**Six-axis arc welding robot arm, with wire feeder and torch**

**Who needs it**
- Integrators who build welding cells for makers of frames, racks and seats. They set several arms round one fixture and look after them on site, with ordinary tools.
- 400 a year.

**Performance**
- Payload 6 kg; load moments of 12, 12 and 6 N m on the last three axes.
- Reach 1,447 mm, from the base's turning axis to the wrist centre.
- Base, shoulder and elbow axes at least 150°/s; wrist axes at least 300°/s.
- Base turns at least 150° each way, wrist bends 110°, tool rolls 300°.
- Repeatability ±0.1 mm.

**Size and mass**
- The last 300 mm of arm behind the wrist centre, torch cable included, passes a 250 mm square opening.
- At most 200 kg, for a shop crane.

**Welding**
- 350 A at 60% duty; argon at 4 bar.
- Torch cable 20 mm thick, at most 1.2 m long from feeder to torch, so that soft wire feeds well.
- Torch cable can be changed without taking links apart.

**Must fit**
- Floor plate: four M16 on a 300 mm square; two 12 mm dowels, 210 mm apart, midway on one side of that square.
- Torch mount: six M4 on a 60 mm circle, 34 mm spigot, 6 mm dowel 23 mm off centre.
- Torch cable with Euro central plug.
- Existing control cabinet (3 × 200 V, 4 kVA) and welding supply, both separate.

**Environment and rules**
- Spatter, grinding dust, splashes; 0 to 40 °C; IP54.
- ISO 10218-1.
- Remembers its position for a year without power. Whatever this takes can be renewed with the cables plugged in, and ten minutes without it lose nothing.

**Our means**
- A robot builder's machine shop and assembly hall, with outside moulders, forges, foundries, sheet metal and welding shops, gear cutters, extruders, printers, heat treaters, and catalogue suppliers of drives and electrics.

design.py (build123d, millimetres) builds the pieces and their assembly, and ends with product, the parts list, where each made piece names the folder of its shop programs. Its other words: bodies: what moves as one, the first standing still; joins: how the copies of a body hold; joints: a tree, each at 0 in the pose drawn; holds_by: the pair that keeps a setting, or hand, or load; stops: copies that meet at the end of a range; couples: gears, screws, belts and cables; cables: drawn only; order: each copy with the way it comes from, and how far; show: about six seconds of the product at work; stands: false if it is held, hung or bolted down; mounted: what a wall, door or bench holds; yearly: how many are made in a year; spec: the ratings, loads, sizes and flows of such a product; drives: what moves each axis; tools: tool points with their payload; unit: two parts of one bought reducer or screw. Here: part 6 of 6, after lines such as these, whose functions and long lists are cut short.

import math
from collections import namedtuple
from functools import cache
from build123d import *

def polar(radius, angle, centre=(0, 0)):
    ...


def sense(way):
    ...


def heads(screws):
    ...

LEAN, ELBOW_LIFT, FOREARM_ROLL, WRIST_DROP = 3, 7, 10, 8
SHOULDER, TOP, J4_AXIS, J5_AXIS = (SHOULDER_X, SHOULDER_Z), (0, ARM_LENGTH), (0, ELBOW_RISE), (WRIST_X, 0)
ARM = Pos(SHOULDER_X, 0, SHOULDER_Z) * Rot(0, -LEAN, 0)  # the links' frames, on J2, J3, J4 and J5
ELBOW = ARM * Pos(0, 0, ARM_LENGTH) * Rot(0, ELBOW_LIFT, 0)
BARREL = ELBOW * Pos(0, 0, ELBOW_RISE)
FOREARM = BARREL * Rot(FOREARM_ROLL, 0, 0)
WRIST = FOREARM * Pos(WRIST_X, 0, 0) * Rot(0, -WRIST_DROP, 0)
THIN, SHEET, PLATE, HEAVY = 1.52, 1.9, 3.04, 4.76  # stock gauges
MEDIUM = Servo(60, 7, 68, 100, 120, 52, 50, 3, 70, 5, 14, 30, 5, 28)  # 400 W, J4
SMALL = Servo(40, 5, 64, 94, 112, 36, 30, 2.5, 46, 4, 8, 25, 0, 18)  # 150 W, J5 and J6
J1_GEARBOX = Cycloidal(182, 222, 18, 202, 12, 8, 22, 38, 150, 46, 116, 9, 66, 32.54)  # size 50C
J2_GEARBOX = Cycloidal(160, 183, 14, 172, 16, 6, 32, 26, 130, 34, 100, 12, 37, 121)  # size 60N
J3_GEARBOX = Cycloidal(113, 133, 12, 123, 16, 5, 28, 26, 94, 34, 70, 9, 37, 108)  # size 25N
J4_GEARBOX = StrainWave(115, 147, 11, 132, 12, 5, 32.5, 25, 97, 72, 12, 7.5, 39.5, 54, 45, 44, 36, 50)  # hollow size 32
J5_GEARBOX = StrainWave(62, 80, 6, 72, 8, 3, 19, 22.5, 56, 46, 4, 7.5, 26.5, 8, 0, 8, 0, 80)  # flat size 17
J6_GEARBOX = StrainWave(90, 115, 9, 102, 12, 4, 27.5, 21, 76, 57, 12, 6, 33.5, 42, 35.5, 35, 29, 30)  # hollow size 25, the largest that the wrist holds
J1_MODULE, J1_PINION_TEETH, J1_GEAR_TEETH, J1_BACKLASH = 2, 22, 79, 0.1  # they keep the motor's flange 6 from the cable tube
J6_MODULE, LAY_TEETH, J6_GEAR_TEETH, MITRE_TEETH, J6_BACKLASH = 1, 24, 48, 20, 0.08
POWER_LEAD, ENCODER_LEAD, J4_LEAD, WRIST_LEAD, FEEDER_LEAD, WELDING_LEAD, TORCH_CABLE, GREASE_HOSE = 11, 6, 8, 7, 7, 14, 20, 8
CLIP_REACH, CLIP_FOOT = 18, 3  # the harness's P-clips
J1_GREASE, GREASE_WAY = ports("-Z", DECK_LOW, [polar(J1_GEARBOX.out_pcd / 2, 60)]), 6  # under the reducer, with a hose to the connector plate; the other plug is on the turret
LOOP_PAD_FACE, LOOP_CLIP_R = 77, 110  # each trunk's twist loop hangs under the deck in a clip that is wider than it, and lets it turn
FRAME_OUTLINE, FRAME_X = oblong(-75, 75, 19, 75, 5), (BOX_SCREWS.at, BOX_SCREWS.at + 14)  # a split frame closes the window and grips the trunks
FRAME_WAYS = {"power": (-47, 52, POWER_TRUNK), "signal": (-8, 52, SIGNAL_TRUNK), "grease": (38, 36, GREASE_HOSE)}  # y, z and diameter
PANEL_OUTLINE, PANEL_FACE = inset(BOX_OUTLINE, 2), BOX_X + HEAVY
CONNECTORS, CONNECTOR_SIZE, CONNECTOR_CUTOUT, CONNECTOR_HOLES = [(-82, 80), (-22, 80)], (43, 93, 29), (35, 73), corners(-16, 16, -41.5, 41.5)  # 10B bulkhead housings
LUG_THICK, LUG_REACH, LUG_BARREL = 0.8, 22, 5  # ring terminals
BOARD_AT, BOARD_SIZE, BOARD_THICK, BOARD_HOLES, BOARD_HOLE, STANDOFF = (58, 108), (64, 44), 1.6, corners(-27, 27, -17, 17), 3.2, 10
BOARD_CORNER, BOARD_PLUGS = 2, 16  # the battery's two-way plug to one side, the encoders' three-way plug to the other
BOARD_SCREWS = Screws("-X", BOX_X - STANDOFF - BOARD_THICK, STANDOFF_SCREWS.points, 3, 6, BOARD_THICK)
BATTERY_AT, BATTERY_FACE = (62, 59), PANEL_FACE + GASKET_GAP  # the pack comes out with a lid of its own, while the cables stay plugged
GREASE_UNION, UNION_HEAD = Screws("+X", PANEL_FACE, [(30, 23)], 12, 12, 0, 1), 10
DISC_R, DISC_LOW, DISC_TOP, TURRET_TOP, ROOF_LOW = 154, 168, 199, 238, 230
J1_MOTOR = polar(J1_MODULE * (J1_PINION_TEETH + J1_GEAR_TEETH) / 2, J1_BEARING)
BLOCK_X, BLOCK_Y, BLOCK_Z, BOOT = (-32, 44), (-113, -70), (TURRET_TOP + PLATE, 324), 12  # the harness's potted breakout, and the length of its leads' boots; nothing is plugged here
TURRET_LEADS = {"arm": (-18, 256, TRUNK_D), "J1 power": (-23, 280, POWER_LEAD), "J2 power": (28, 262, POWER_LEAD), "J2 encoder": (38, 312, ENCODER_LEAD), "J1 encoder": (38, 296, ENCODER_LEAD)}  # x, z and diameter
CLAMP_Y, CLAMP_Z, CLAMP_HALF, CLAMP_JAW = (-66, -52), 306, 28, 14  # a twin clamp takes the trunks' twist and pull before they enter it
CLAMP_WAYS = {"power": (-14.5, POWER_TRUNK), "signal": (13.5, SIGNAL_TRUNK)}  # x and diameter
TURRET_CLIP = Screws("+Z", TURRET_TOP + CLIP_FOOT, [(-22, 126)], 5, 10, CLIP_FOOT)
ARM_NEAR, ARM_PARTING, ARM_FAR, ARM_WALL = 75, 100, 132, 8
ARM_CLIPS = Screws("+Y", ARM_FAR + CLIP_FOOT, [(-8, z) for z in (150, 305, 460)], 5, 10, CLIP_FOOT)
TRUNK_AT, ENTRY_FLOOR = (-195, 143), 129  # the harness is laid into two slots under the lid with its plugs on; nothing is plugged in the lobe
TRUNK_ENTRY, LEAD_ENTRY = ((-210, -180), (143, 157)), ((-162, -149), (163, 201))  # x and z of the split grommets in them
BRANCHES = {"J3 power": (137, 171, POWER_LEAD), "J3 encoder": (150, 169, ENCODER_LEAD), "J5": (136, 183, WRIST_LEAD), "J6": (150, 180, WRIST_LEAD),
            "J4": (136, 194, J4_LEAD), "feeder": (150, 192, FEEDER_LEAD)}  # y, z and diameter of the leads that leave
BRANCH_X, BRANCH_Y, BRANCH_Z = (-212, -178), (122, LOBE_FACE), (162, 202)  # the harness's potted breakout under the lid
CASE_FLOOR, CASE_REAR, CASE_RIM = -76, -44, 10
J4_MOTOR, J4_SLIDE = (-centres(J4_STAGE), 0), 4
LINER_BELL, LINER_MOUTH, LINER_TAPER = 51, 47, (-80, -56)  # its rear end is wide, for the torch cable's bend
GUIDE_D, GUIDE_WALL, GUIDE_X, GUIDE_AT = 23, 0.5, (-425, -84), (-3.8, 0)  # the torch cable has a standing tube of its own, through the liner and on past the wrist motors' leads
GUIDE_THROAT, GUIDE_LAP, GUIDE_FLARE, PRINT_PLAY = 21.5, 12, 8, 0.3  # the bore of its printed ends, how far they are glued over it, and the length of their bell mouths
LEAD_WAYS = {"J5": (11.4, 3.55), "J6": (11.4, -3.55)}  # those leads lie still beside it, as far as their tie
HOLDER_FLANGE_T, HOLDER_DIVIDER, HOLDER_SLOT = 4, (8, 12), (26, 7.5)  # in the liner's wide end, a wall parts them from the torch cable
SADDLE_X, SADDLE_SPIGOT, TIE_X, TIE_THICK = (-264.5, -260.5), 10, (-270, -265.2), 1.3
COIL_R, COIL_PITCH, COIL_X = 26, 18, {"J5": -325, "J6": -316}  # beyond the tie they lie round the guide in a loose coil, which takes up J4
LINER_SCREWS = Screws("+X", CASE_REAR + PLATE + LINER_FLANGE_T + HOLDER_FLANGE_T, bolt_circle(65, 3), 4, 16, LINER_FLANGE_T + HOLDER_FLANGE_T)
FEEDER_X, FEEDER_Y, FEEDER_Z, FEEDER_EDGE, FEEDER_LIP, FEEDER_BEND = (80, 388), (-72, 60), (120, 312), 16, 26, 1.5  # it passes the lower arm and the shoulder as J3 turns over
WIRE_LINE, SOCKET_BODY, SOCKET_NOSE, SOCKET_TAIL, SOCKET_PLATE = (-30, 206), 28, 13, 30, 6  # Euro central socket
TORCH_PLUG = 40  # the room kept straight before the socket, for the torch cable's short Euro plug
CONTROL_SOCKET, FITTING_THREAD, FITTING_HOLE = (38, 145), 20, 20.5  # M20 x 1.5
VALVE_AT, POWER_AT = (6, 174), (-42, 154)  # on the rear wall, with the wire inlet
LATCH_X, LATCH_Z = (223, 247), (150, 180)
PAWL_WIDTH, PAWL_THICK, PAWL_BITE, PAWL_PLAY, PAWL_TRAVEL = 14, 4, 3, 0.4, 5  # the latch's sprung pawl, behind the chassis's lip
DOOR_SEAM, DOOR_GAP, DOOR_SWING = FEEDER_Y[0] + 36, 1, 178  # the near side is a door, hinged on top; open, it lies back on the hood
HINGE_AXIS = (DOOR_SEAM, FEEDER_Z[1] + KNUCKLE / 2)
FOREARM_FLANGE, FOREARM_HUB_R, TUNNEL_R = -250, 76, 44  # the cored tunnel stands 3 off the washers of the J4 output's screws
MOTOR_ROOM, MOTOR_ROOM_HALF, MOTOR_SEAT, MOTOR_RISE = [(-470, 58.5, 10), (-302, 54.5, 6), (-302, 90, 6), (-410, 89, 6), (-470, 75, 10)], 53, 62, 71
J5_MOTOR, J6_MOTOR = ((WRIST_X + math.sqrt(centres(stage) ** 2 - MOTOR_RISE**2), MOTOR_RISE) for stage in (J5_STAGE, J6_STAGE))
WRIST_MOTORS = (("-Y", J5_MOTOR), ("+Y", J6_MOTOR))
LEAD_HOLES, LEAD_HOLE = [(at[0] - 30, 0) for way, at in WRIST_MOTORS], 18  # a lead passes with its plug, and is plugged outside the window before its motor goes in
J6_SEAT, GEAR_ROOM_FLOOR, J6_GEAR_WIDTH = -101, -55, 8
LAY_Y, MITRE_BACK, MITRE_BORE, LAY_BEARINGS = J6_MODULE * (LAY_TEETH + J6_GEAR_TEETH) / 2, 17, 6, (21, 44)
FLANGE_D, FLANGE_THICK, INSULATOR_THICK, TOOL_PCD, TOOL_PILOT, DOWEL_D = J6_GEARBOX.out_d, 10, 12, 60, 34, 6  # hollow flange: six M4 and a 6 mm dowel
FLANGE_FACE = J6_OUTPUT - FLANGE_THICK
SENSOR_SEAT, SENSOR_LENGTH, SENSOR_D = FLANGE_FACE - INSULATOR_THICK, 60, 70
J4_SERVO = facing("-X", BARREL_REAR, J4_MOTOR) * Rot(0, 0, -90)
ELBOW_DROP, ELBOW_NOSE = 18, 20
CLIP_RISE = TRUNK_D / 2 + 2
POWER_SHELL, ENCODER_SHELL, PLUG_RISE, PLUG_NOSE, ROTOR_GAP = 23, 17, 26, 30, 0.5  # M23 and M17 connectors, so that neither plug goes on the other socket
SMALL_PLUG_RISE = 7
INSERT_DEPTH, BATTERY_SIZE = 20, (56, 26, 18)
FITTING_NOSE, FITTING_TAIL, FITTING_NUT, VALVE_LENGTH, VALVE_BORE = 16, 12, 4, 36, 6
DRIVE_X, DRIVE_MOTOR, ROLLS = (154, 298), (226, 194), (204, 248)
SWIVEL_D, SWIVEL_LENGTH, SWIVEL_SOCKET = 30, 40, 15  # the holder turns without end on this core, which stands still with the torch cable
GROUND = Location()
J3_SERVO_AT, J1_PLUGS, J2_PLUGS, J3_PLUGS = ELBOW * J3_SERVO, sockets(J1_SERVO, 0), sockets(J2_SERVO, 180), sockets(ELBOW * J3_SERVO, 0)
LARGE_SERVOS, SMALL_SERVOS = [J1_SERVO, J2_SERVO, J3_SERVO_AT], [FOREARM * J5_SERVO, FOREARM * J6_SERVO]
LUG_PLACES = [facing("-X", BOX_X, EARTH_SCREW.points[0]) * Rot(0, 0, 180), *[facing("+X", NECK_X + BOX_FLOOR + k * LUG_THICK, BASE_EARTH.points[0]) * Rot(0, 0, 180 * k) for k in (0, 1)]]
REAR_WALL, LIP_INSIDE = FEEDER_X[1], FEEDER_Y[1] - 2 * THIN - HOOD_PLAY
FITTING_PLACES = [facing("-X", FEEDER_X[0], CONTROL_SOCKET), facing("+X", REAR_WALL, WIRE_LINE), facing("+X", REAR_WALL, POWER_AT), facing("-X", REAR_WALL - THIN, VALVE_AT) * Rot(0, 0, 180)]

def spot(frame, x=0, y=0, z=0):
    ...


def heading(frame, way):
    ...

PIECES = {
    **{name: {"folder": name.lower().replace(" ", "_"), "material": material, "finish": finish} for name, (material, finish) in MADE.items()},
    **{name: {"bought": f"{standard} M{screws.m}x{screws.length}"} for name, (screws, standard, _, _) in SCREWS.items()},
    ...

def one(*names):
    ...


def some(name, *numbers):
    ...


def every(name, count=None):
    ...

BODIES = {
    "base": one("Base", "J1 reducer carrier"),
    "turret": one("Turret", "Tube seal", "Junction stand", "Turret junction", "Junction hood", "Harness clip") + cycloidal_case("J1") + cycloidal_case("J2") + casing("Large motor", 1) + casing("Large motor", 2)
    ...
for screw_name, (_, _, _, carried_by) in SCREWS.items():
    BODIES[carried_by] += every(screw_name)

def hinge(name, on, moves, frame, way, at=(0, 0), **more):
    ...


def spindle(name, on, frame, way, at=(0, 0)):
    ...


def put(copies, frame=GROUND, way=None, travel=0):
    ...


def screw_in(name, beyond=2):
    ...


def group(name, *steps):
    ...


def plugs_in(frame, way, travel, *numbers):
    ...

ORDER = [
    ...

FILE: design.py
    put(some("Harness clip", 5, 6), GROUND, "-Z", 80), screw_in("Loop clip screw"), put("Cable frame", GROUND, "+X", 115), screw_in("Cable frame screw"),
    group("battery board", put("Battery board"), put("Memory capacitor", GROUND, "-X", 10)),
    group("connector plate", put("Connector plate"), put(one("Power connector", "Base connector"), GROUND, "+X", 30), screw_in("Connector screw"), put("Earth washer", GROUND, "+X", 5), screw_in("Earth screw"),
          put("Earth terminal", GROUND, "-X", 15), put("Earth nut", GROUND, "-X", 15), put("Grease union", GROUND, "+X", 15), *plugs_in(GROUND, "+X", 20, 2),
          put(every("Standoff", 4), GROUND, "-X", 5), screw_in("Standoff screw"), put(["@battery board"], GROUND, "-X", 5), screw_in("Board screw")),
    put("Connector gasket", GROUND, "+X", 10), put(["@connector plate"], GROUND, "+X", 30), screw_in("Connector plate screw"),
    group("battery", put("Battery lid"), put("Battery pack", GROUND, "-X", 10), screw_in("Battery screw")), put("Battery gasket", GROUND, "+X", 10), put(["@battery"], GROUND, "+X", 30), screw_in("Battery lid screw"),

    group("bracket", put("Feeder bracket"), put("Bracket gusset", ELBOW, "-Z", 160)), put(["@bracket"], ELBOW, "+X", 10), screw_in("Bracket screw"), put(every("Feeder spacer", 4), ELBOW, "+Z", 10),
    group("feeder", put("Feeder chassis"), put(every("Feeder gusset", 4), ELBOW, "+Z", 190), put(every("Feeder corner", 4), ELBOW, "-Z", 10),
          put(every("Clinch nut", 3), ELBOW, "-Y", 5), put(one("Torch socket plate", "Torch socket"), ELBOW, "-X", 40), screw_in("Torch socket screw", 70),
          put(one("Control socket", "Gas valve"), ELBOW, "-X", 20), put(one("Wire inlet", "Welding socket"), ELBOW, "+X", 20), put(some("Fitting nut", 1, 4), ELBOW, "+X", 15), put(some("Fitting nut", 2, 3), ELBOW, "-X", 15),
          put("Wire drive", ELBOW, "+Z", 200), screw_in("Wire drive screw"), put("Wire guide tube", ELBOW, "-X", 135)),
    put(["@feeder"], ELBOW, "+Z", 20), put(every("Feeder bush", 4), ELBOW, "+Z", 20), put(every("Feeder bolt washer", 4), ELBOW, "+Z", 20), screw_in("Feeder bolt"),
    put(every("Feeder washer", 4), ELBOW, "-Z", 170), put(every("Feeder nut", 4), ELBOW, "-Z", 170),
    group("door", put("Feeder door"), put("Feeder latch", ELBOW, "-Y", 15), put("Latch pawl", ELBOW, "+Y", 15)),
    group("feeder hood", put("Feeder hood"), put(one("Hood hinge leaf", "Door hinge leaf"), ELBOW, "+Z", 10), screw_in("Hood hinge screw"), put(every("Hinge nut", 3), ELBOW, "-Z", 10),
          put(["@door"], ELBOW, "-Y", 20), screw_in("Door hinge screw"), put(some("Hinge nut", 4, 5, 6), ELBOW, "-Z", 10)),
    put(["@feeder hood"], ELBOW, "+Z", 200), screw_in("Feeder hood screw"),
]


def cable(d, *stations, finish="black rubber"):
    return {"d": d, "finish": finish, "through": [station for run in stations for station in run]}


def on(body, frame, *points):
    """Points of a cable's way on one body: x, y, z and the way in which it runs there."""
    return [[body, spot(frame, x, y, z), heading(frame, way)] for x, y, z, way in points]


def into_plug(body, place):
    return on(body, place, (PLUG_NOSE, 0, PLUG_RISE, "-X"))


def into_flat_plug(body, place, servo):
    return on(body, place, (servo.frame / 2 + SMALL_PLUG_RISE, 0, servo.brake - 4, "+Z"))


def through_frame(name, way):
    return [(x, *FRAME_WAYS[name][:2], way) for x in FRAME_X[::sense(way)]]


def trunk(name, box, inward, loop, above):
    """From a base connector through the cable frame, once round under the deck, and up the J1 tube to the turret's clamp."""
    x, d = CLAMP_WAYS[name]
    clip = (0, math.copysign(LOOP_CLIP_R + CLIP_REACH, x), LOOP_PAD_FACE - CLIP_RISE, "-X")
    return cable(d, on("base", GROUND, *box, *through_frame(name, "-X"), *inward, clip, *loop), on("turret", GROUND, above, *[(x, y, CLAMP_Z, "-Y") for y in (CLAMP_Y[1], BLOCK_Y[1])]))


def turret_lead(name, *stations):
    """A lead from the breakout on the turret, out of its boot."""
    x, z, d = TURRET_LEADS[name]
    return cable(d, on("turret", GROUND, *[(x, BLOCK_Y[1] + y, z, "+Y") for y in (0, BOOT)]), *stations)


def battery_leads(dz, finish):
    """One pole's lead from the pack to the board, long enough to draw the pack out, and from the board to the signal connector."""
    (y, z), back = BOARD_AT, BATTERY_FACE - BATTERY_SIZE[2]
    return [cable(1.6, on("base", GROUND, (back, BATTERY_AT[0], BATTERY_AT[1] - dz, "-X"), (back - 40 - dz, y + BOARD_PLUGS, 84, "+Z"), (BOARD_SCREWS.at, y + BOARD_PLUGS, z + dz, "+X")), finish=finish),
            cable(1.6, on("base", GROUND, (BOARD_SCREWS.at, y - BOARD_PLUGS, z + dz, "-X"), (280, 10, z + dz, "-Y"), (PANEL_FACE - INSERT_DEPTH, CONNECTORS[1][0], z + dz, "+X")), finish=finish)]


def at_terminal(n, way):
    return on("base", LUG_PLACES[n], (LUG_REACH, 0, LUG_BARREL / 2, way))


def branch(name, *stations):
    """A lead from the breakout in the elbow's lobe, out through its grommet."""
    y, z, d = BRANCHES[name]
    return cable(d, on("elbow", ELBOW, (BRANCH_X[1], y, z, "+X"), (LEAD_ENTRY[0][1], y, z, "+X")), *stations)


def coil(name, quarters):
    """Points a quarter turn apart on a wrist lead's coil, counted from its first top."""
    return [(COIL_X[name] - k * COIL_PITCH / 4, *polar(COIL_R, 90 - 90 * k), (-COIL_PITCH, *polar(2 * math.pi * COIL_R, -90 * k))) for k in quarters]


def wrist_lead(name, n, outside, winding_on, winding_off):
    """Under the belt case, through the J4 liner outside the torch guide, in a loose coil round that guide, and up into the motor room."""
    (y, z), hole, side = LEAD_WAYS[name], LEAD_HOLES[n], -sense(WRIST_MOTORS[n][0])
    still = [(x, HOLDER_DIVIDER[1] + WRIST_LEAD / 2 + 0.5, z, "-X") for x in (LINER_SCREWS.at, GUIDE_X[1] - GUIDE_LAP)] + [(x, y, z, "-X") for x in (CASE_REAR + PLATE + LINER_TAPER[0], TIE_X[0])]
    rising = [(*hole, TUNNEL_R - 1.5, "+Z"), (*hole, TUNNEL_R + 5, "+Z"), (hole[0] + 3, side * 22, MOTOR_RISE, (0, side, 0))]
    return branch(name, on("elbow", BARREL, *outside, *still), on("elbow", FOREARM, *winding_on, *coil(name, range(3))),
                  on("forearm", FOREARM, *coil(name, range(3, 7)), *winding_off, *rising), into_flat_plug("forearm", SMALL_SERVOS[n], SMALL))


def at_control_socket(dy, dz):
    return (FEEDER_X[0] + FITTING_TAIL, CONTROL_SOCKET[0] + dy, CONTROL_SOCKET[1] + dz, "+X")


def at_torch_socket(dy, dz):
    return (FEEDER_X[0] + SOCKET_TAIL, WIRE_LINE[0] + dy, WIRE_LINE[1] + dz, "-X")


# The cabinet (3 x 200 V, 4 kVA) holds the main switch and breakers, the six servo drivers, the brake outputs and the two-channel stop circuit, whose button cuts the drivers' supply and drops the brakes.
# rail                 source             current         goes by                                                              to
# U V W PE, J1 to J3   drivers 1 to 3     9 A, 24 peak    power connector's 40 A pins, power trunk, 2.5 mm2 leads              the large motors' power plugs
# U V W PE, J4         driver 4           2.7 A, 8 peak   its 10 A pins, power trunk, arm trunk, 0.75 mm2 lead                 the J4 motor's plug
# U V W PE, J5, J6     drivers 5 and 6    1.3 A, 4 peak   the same, and 0.5 mm2 leads through the J4 liner                     the wrist motors' plugs
# earth                the cabinet's bar  none            power connector's frame, 2.5 mm2 leads with ring terminals           the base, the connector plate
# 24 V brakes          six brake outputs  0.3 to 0.9 A    base connector, signal trunk, then a pair in each motor's power lead  the brakes
# 5 V and data         encoder inputs     0.1 A each      base connector, signal trunk, a screened quad in each lead           the encoders
# 3.6 V backup         battery pack       0.3 mA          battery board, base connector, signal trunk                          the encoders' turn counters
# 24 V feeder          welding supply     3.5 A           base connector, signal and arm trunks, control socket                wire drive and gas valve
# 24 V sensor          stop circuit       10 mA           the feeder's lead, a pair to the torch socket and in the torch cable  the collision sensor
# welding current      welding supply     350 A at 60%    welding socket, 50 mm2 lead, torch socket, torch cable               the contact tip
CLIP_X, CLIP_Y = ARM_CLIPS.points[0][0] + CLIP_REACH, ARM_FAR + CLIP_RISE
CABLES = [
    # each trunk is free for 1.0 m between the cable frame and the turret's clamp, so J1 twists it by 165 degrees a metre at most
    trunk("power", [(PANEL_FACE - INSERT_DEPTH, CONNECTORS[0][0] + 8, 54, "-X"), (264, -60.5, 53, (-1, 0.8, -0.1))], [(122, -58, 56, (-1, -0.6, 0.1)), (65, -104, 62, (-1, -0.8, 0.1))],
          [(-133, -3, 54, "+Y"), (-82, 101, 31, (1, 0.3, -0.3)), (-4, 48, 17, (0.2, -1, 0.2)), (-10, -6, 90, (-0.1, 0.1, 1))], (-5, 11, 243, (-0.1, 0, 1.2))),
    trunk("signal", [(PANEL_FACE - INSERT_DEPTH, CONNECTORS[1][0], 54, "-X")], [(104, 62, 62, (-0.7, 1, 0))],
          [(-93, 81, 57, (-0.5, -1, -0.3)), (-123, -10, 28, (-0.2, -1, -0.2)), (-54, -110, 21, "+X"), (12, -53, 22, (0.1, 1, 0.2)), (12, 2, 83, (0, 0.1, 1))], (12, 4, 243, (0, 0.1, 0.9))),
    *battery_leads(-1.25, "red plastic"), *battery_leads(1.25, "black plastic"),
    cable(3, on("base", GROUND, (PANEL_FACE - INSERT_DEPTH, CONNECTORS[0][0], 108, "-X"), (240, -66, 104, (-1, 0.6, 0))), at_terminal(2, "-X"), finish="green plastic"),
    cable(3, at_terminal(1, "+X"), on("base", GROUND, (252, 60, 82, (0.3, 0, -1)), (296, 46, 30, (1, 0, -0.3))), at_terminal(0, "-X"), finish="green plastic"),
    cable(GREASE_HOSE, on("base", heads(J1_GREASE)[0], (ELBOW_NOSE, 0, ELBOW_DROP, "+X")), on("base", GROUND, (112, 44, 43, (1, -0.1, -0.4)), *through_frame("grease", "+X"), (PANEL_FACE - GREASE_UNION.length, *GREASE_UNION.points[0], "+X")), finish="white plastic"),  # J1's grease hose
    turret_lead("J1 power", on("turret", GROUND, (-33, 4, 294, (0, 1, 0.3)), (-28, 76, 318, (0.2, 1, 0.2))), into_plug("turret", J1_PLUGS[0])),
    turret_lead("J1 encoder", on("turret", GROUND, (38, -12, 298, (-0.2, 1, 0.2)), (10, 24, 336, (-0.5, 0.6, 1)), (-14, 66, 392, (0, 1, 0.5))), into_plug("turret", J1_PLUGS[1])),
    turret_lead("J2 power", on("turret", GROUND, (29, -16, 310, "+Z"), (-5, -48, 356, (-0.7, -1, 0.1)), (-49, -84, 373, (-1, -0.4, 1))), into_plug("turret", J2_PLUGS[0])),
    turret_lead("J2 encoder", on("turret", GROUND, (40, -35, 313, (0.1, 1, 0.2)), (44, -15, 335, "+Z"), (26, -55, 358, (-0.5, -1, -0.2)), (-56, -146, 362, (-1, -1, 0.6))), into_plug("turret", J2_PLUGS[1])),
    turret_lead("arm", on("turret", GROUND, (-30, 18, 272, (-0.1, 1, 0.1)), (TURRET_CLIP.points[0][0] - CLIP_REACH, TURRET_CLIP.points[0][1], TURRET_TOP + CLIP_RISE, "+Y"), (-60, 215, 330, (-0.4, 0, 1))),
          on("lower arm", ARM, (CLIP_X, 190, 20, (0, -0.3, 1)), *[(CLIP_X, CLIP_Y, z, "+Z") for _, z in ARM_CLIPS.points], (CLIP_X + 30, 186, 590, (0, 0.4, 1))),
          on("elbow", ELBOW, (-24, 214, 40, (-1, 0, 0.3)), (-146, 170, 46, (-1, -0.6, 0.3)), (*TRUNK_AT, TRUNK_ENTRY[1][0], "+Z"), (*TRUNK_AT, BRANCH_Z[0], "+Z"))),
    branch("J3 power", on("elbow", ELBOW, (-101, 91, 146, (0.2, -1, -0.6)), (-50, 20, 112, (1, -1, -0.4)), (59, -91, 92, (1, -0.8, -0.4))), into_plug("elbow", J3_PLUGS[0])),
    branch("J3 encoder", on("elbow", ELBOW, (-100, 104, 138, (0.3, -1, -0.6)), (-31, 19, 125, (0.9, -1, -0.1)), (44, -151, 83, (0.7, -1, -0.1))), into_plug("elbow", J3_PLUGS[1])),
    branch("J4", on("elbow", BARREL, (-106, 104, 16, (0, -1, 1)), (-100, 0, 73, "-Y"), (-118, -86, 50, (-1, -1, -0.3))), into_flat_plug("elbow", BARREL * J4_SERVO, MEDIUM)),
    # half a turn of J4 closes the coil's two and a half turns to radius 22, or opens them to 33, clear of guide and tunnel; here each half goes with one link
    wrist_lead("J5", 0, [(-105, 99, -47, (0.3, -1, -0.6)), (-56, 41, -78, (1, -0.4, 0)), (11, 27, -21, (-0.1, -0.1, 1))],
               [(-303, 14, -16, (-0.9, -0.3, -1.2)), (-320, -18, -28, (-0.1, -1, 0.5))], [(-363, -27, -4, (-0.5, 0, 1)), (-389, -15, 15, (-1, 0.7, 0.2))]),
    wrist_lead("J6", 1, [(-96, 98, -52, (0.2, -1, -0.7)), (-52, 48, -74, (1, -0.4, 0.1)), (-5, 23, -37, (0.1, -0.6, 1))],
               [(-295, 10, -18, (-0.8, -0.4, -0.9)), (-312, -21, -23, (-0.2, -0.9, 0.7))], [*coil("J6", [7]), (-351, -13, 21, (-0.1, 1, 0.6))]),
    branch("feeder", on("elbow", ELBOW, (-90, 110, 170, (0.2, -1, -0.8)), (-50, 62, 146, (1, -0.6, -0.2)), (FEEDER_X[0] - FITTING_NOSE, *CONTROL_SOCKET, "+X"))),
    cable(5, on("elbow", ELBOW, at_control_socket(2, 2), (DRIVE_MOTOR[0] - 30, 38, DRIVE_MOTOR[1], "+X"))),  # two cores to the wire drive
    cable(4, on("elbow", ELBOW, at_control_socket(0, -3.5), (286, 42, 146, "+X"), (REAR_WALL - THIN - 32, VALVE_AT[0], VALVE_AT[1] + 32, "+X"))),  # two to the gas valve
    cable(3, on("elbow", ELBOW, at_control_socket(-3.5, 1.5), (140, 6, 180, (0, -1, 1)), at_torch_socket(7, 7))),  # two for the collision sensor
    cable(WELDING_LEAD, on("elbow", ELBOW, (REAR_WALL - FITTING_TAIL, *POWER_AT, "-X"), (224, -48, 150, (-1, 0.1, -0.2)), at_torch_socket(0, -10))),
    cable(6, on("elbow", ELBOW, (REAR_WALL - THIN - VALVE_LENGTH, *VALVE_AT, "-X"), (320, -24, 184, (-0.4, -1, 0.2)), (274, -50, 196, "-X"), (176, -50, 208, "-X"), at_torch_socket(-6, 7)), finish="blue plastic"),  # shielding gas
    cable(1, on("elbow", ELBOW, (REAR_WALL + FITTING_NOSE, *WIRE_LINE, "-X"), (FEEDER_X[0] - SOCKET_NOSE, *WIRE_LINE, "-X")), finish="copper"),  # welding wire
    # the torch cable slides through its guide with its torch end first, and plugs into the swivel; it carries wire, gas and current, and is drawn as one
    cable(TORCH_CABLE, on("elbow", ELBOW, *[(FEEDER_X[0] - SOCKET_NOSE - x, *WIRE_LINE, "-X") for x in (0, TORCH_PLUG)]), on("elbow", BARREL, *[(x, *GUIDE_AT, "-X") for x in GUIDE_X[::-1]]),
          on("wrist", WRIST, (J6_SEAT, 0, 0, "-X")), on("swivel", WRIST, (SENSOR_SEAT - SENSOR_LENGTH - SWIVEL_SOCKET, 0, 0, "-X"))),
]

product = {
    "name": "Six-axis hollow-wrist arc welding robot",
    "yearly": 400,
    "pieces": PIECES,
    "bodies": BODIES,
    "joins": [
        ["J1 stop pin-1", "Base-1", "press"], *[[pin, link, "press"] for pin, link in zip(every("Arm stop pin", 4), one("Turret", "Turret", "Elbow housing", "Elbow housing"))],
        ["J1 buffer-1", "J1 stop pin-1", "press"], *[[buffer, pin, "press"] for buffer, pin in zip(one("J2 rear buffer") + every("Arm buffer", 3), every("Arm stop pin", 4))],
        ["Tube seal-1", "Turret-1", "press"], ["Wrist seal-1", "Wrist body-1", "press"], ["Trunk grommet-1", "Elbow housing-1", "press"], ["Branch grommet-1", "Elbow housing-1", "press"],
        ["Sleeve bearing inner ring-1", "J4 sleeve-1", "press"], ["Wrist bearing inner ring-1", "Quill-1", "press"], ["Liner ring-1", "Forearm-1", "press"],
        ["Bracket gusset-1", "Feeder bracket-1", "weld"], ["Wire guide tube-1", "Torch socket-1", "press"], ["Flange dowel-2", "Torch insulator-1", "press"],
        *[[copy, seat, "press"] for name, seat in (("Shaft bearing inner ring", "J6 drive shaft-1"), ("Lay bearing inner ring", "Layshaft-1"))
          for copy in every(name, 2)],
        ["Mitre gear-1", "J6 drive shaft-1", "press"], ["Mitre gear-2", "Layshaft-1", "press"],
        *[[pin, part, "press"] for pin, gear, shaft in zip(every("Mitre pin", 2), every("Mitre gear", 2), one("J6 drive shaft", "Layshaft")) for part in (gear, shaft)],
        ["Flange dowel-1", "Tool flange-1", "press"], *[[copy, "Belt cover-1", "press"] for copy in every("Liner nut", 3)], *[[copy, "Forearm-1", "snap"] for copy in every("Lead grommet", 2)],
        *[[copy, "Feeder chassis-1", "press"] for copy in every("Clinch nut", 3)], ["Feeder latch-1", "Feeder door-1", "snap"],
        *[[copy, "Cable tube-1", join] for copy in every("Tube bush", 2) for join in ("press", "snap")], ["Quill seal-1", "Quill-1", "press"], ["Bore cap-1", "Wrist body-1", "press"],
        *[[copy, "Feeder chassis-1", "weld"] for copy in every("Feeder gusset", 4)],  # TIG stitches inside, along the end wall and the lip
        *[[copy, "Feeder chassis-1", "weld"] for copy in every("Feeder corner", 4)],  # TIG from outside, all along, and ground flush for hood and door
        ["Memory capacitor-1", "Battery board-1", "glue"],  # soldered, with silicone against shaking
        *[[copy, "Torch guide-1", "glue"] for copy in one("Guide holder", "Guide nose")], ["Lead tie-1", "Torch guide-1", "tie"],  # epoxy; the nose with silicone, so that it twists off before the forearm is taken down
    ],
    "joints": [
        hinge("J1", "base", "turret", GROUND, "+Z", range=[-165, 165]),
        hinge("J2", "turret", "lower arm", ARM, "-Y", range=[-75 - LEAN, 135 - LEAN]),
        hinge("J3", "lower arm", "elbow", ELBOW, "+Y", range=[-83 - ELBOW_LIFT, 170 - ELBOW_LIFT]),
        hinge("J4", "elbow", "forearm", BARREL, "+X", range=[-180 - FOREARM_ROLL, 180 - FOREARM_ROLL]),
        hinge("J5", "forearm", "wrist", WRIST, "+Y", range=[-130 + WRIST_DROP, 130 + WRIST_DROP]),
        hinge("J6", "wrist", "flange", WRIST, "-X", range=[-360, 360]),
        spindle("swivel", "flange", WRIST, "-X"),  # it turns back by what J4 and J6 roll, so the torch cable isn't wrung
        spindle("J1 gear", "turret", GROUND, "+Z"), spindle("J1 rotor", "turret", GROUND, "+Z", J1_MOTOR), spindle("J2 rotor", "turret", ARM, "-Y"), spindle("J3 rotor", "elbow", ELBOW, "+Y"),
        spindle("J4 sleeve", "elbow", BARREL, "+X"), spindle("J4 rotor", "elbow", BARREL, "+X", J4_MOTOR),
        spindle("J5 input", "forearm", FOREARM, "+Y", J5_AXIS), spindle("J5 rotor", "forearm", FOREARM, "+Y", J5_MOTOR),
        spindle("J6 input", "wrist", WRIST, "-X"), spindle("layshaft", "wrist", WRIST, "-X", (LAY_Y, 0)), spindle("J6 shaft", "wrist", WRIST, "+Y"), spindle("J6 rotor", "forearm", FOREARM, "+Y", J6_MOTOR),
        hinge("door", "elbow", "door", ELBOW, "-X", HINGE_AXIS, range=[0, DOOR_SWING], after={"latch": PAWL_TRAVEL}, holds_by=one("Latch pawl", "Feeder chassis")),
        {"name": "latch", "type": "slide", "on": "door", "moves": "pawl", "at": spot(ELBOW, sum(LATCH_X) / 2, FEEDER_Y[0], LATCH_Z[0]), "axis": heading(ELBOW, "+Z"), "range": [0, PAWL_TRAVEL], "holds_by": "hand"},
    ],
    "stops": [{"joint": "door", "at": DOOR_SWING, "between": one("Door hinge screw", "Hood hinge screw")}, *[{"joint": "latch", "at": at, "between": one("Latch pawl", "Feeder latch")} for at in (0, PAWL_TRAVEL)]],
    "couples": [
        {"follows": "J1 gear", "drive": "J1", "ratio": -J1_GEARBOX.ratio, "between": one("J1 reducer input", "J1 reducer carrier"), "unit": True},
        {"follows": "J1 rotor", "drive": "J1 gear", "ratio": -J1_GEAR_TEETH / J1_PINION_TEETH, "between": one("J1 pinion", "J1 centre gear")},
        {"follows": "J2 rotor", "drive": "J2", "ratio": J2_GEARBOX.ratio, "between": one("J2 reducer input", "J2 reducer carrier"), "unit": True},
        {"follows": "J3 rotor", "drive": "J3", "ratio": -J3_GEARBOX.ratio, "between": one("J3 reducer input", "J3 reducer carrier"), "unit": True},
        {"follows": "J4 sleeve", "drive": "J4", "ratio": -J4_GEARBOX.ratio, "between": one("J4 wave generator", "J4 flexspline"), "unit": True},
        {"follows": "J4 rotor", "drive": "J4 sleeve", "between": one("J4 motor pulley", "J4 sleeve pulley"), "belt": "J4 belt-1"},
        {"follows": "J5 input", "drive": "J5", "ratio": -J5_GEARBOX.ratio, "between": one("J5 wave generator", "J5 flexspline"), "unit": True},
        {"follows": "J5 rotor", "drive": "J5 input", "between": some("Wrist pulley", 1, 2), "belt": "J5 belt-1"},
        {"follows": "J6 input", "drive": "J6", "ratio": -J6_GEARBOX.ratio, "between": one("J6 wave generator", "J6 flexspline"), "unit": True},
        {"follows": "layshaft", "drive": "J6 input", "ratio": -J6_GEAR_TEETH / LAY_TEETH, "between": one("Layshaft", "J6 gear")},
        {"follows": "J6 shaft", "drive": "layshaft", "ratio": -1, "between": every("Mitre gear", 2)},
        {"follows": "J6 rotor", "drive": "J6 shaft", "between": one("J6 motor pulley", "J6 shaft pulley"), "belt": "J6 belt-1"},
    ],
    "drives": [
        {"joint": "J1", "by": one("Large motor stator", "Large motor rotor"), "rated": 490, "peak": 1220, "speed": 175, "brake": True},
        {"joint": "J2", "by": ["Large motor stator-2", "Large motor rotor-2"], "rated": 585, "peak": 1500, "speed": 175, "brake": True},
        {"joint": "J3", "by": ["Large motor stator-3", "Large motor rotor-3"], "rated": 245, "peak": 612, "speed": 185, "brake": True},
        {"joint": "J4", "by": one("J4 motor stator", "J4 motor rotor"), "rated": 38, "peak": 115, "speed": 330, "brake": True},  # 2.2 N m reach the wave generator; its seals and grease take 1.2
        {"joint": "J5", "by": one("Wrist motor stator", "Wrist motor rotor"), "rated": 17, "peak": 43, "speed": 360, "brake": True},
        {"joint": "J6", "by": ["Wrist motor stator-2", "Wrist motor rotor-2"], "rated": 10, "peak": 30, "speed": 600, "brake": True, "with": "J5"},  # 0.85 N m reach the wave generator; its grease and the quill's seal take 0.45
    ],
    "tools": [{"on": "Tool flange-1", "at": spot(WRIST, FLANGE_FACE), "payload_kg": 6}],
    "cables": CABLES,
    "order": ORDER,
    "show": [
        {"move": {"J1": -85, "J2": 10, "J3": -15, "J4": -10, "J5": -10, "swivel": -10}, "seconds": 1.2},
        {"move": {"J2": 42, "J3": -12, "J4": -40, "J5": -5, "J6": 35, "swivel": -75}, "seconds": 1},
        {"move": {"J1": 85, "J4": 20, "J6": -35, "swivel": 55}, "seconds": 2.4, "steady": True},
        {"move": {"J2": -10, "J3": 15, "J4": 85, "J5": -70, "J6": -180, "swivel": 265}, "seconds": 0.9},
        {"move": {"J1": 0, "J2": 0, "J3": 0, "J4": 0, "J5": 0, "J6": 0, "swivel": 0}, "seconds": 1.1},
    ],
    "stands": False,
    "mounted": ["Base-1"],
    "spec": {
        "grams": 155000,
        "mates": [["Base-1", "holes 300"], ["Tool flange-1", f"PCD {TOOL_PCD}"]],
        "flows": [{"of": "argon", "bar": 4, "in": spot(ELBOW * FITTING_PLACES[3], z=1 - FITTING_TAIL), "out": spot(ELBOW * FITTING_PLACES[3], z=VALVE_LENGTH - 1), "bore": 4}],
    },
}
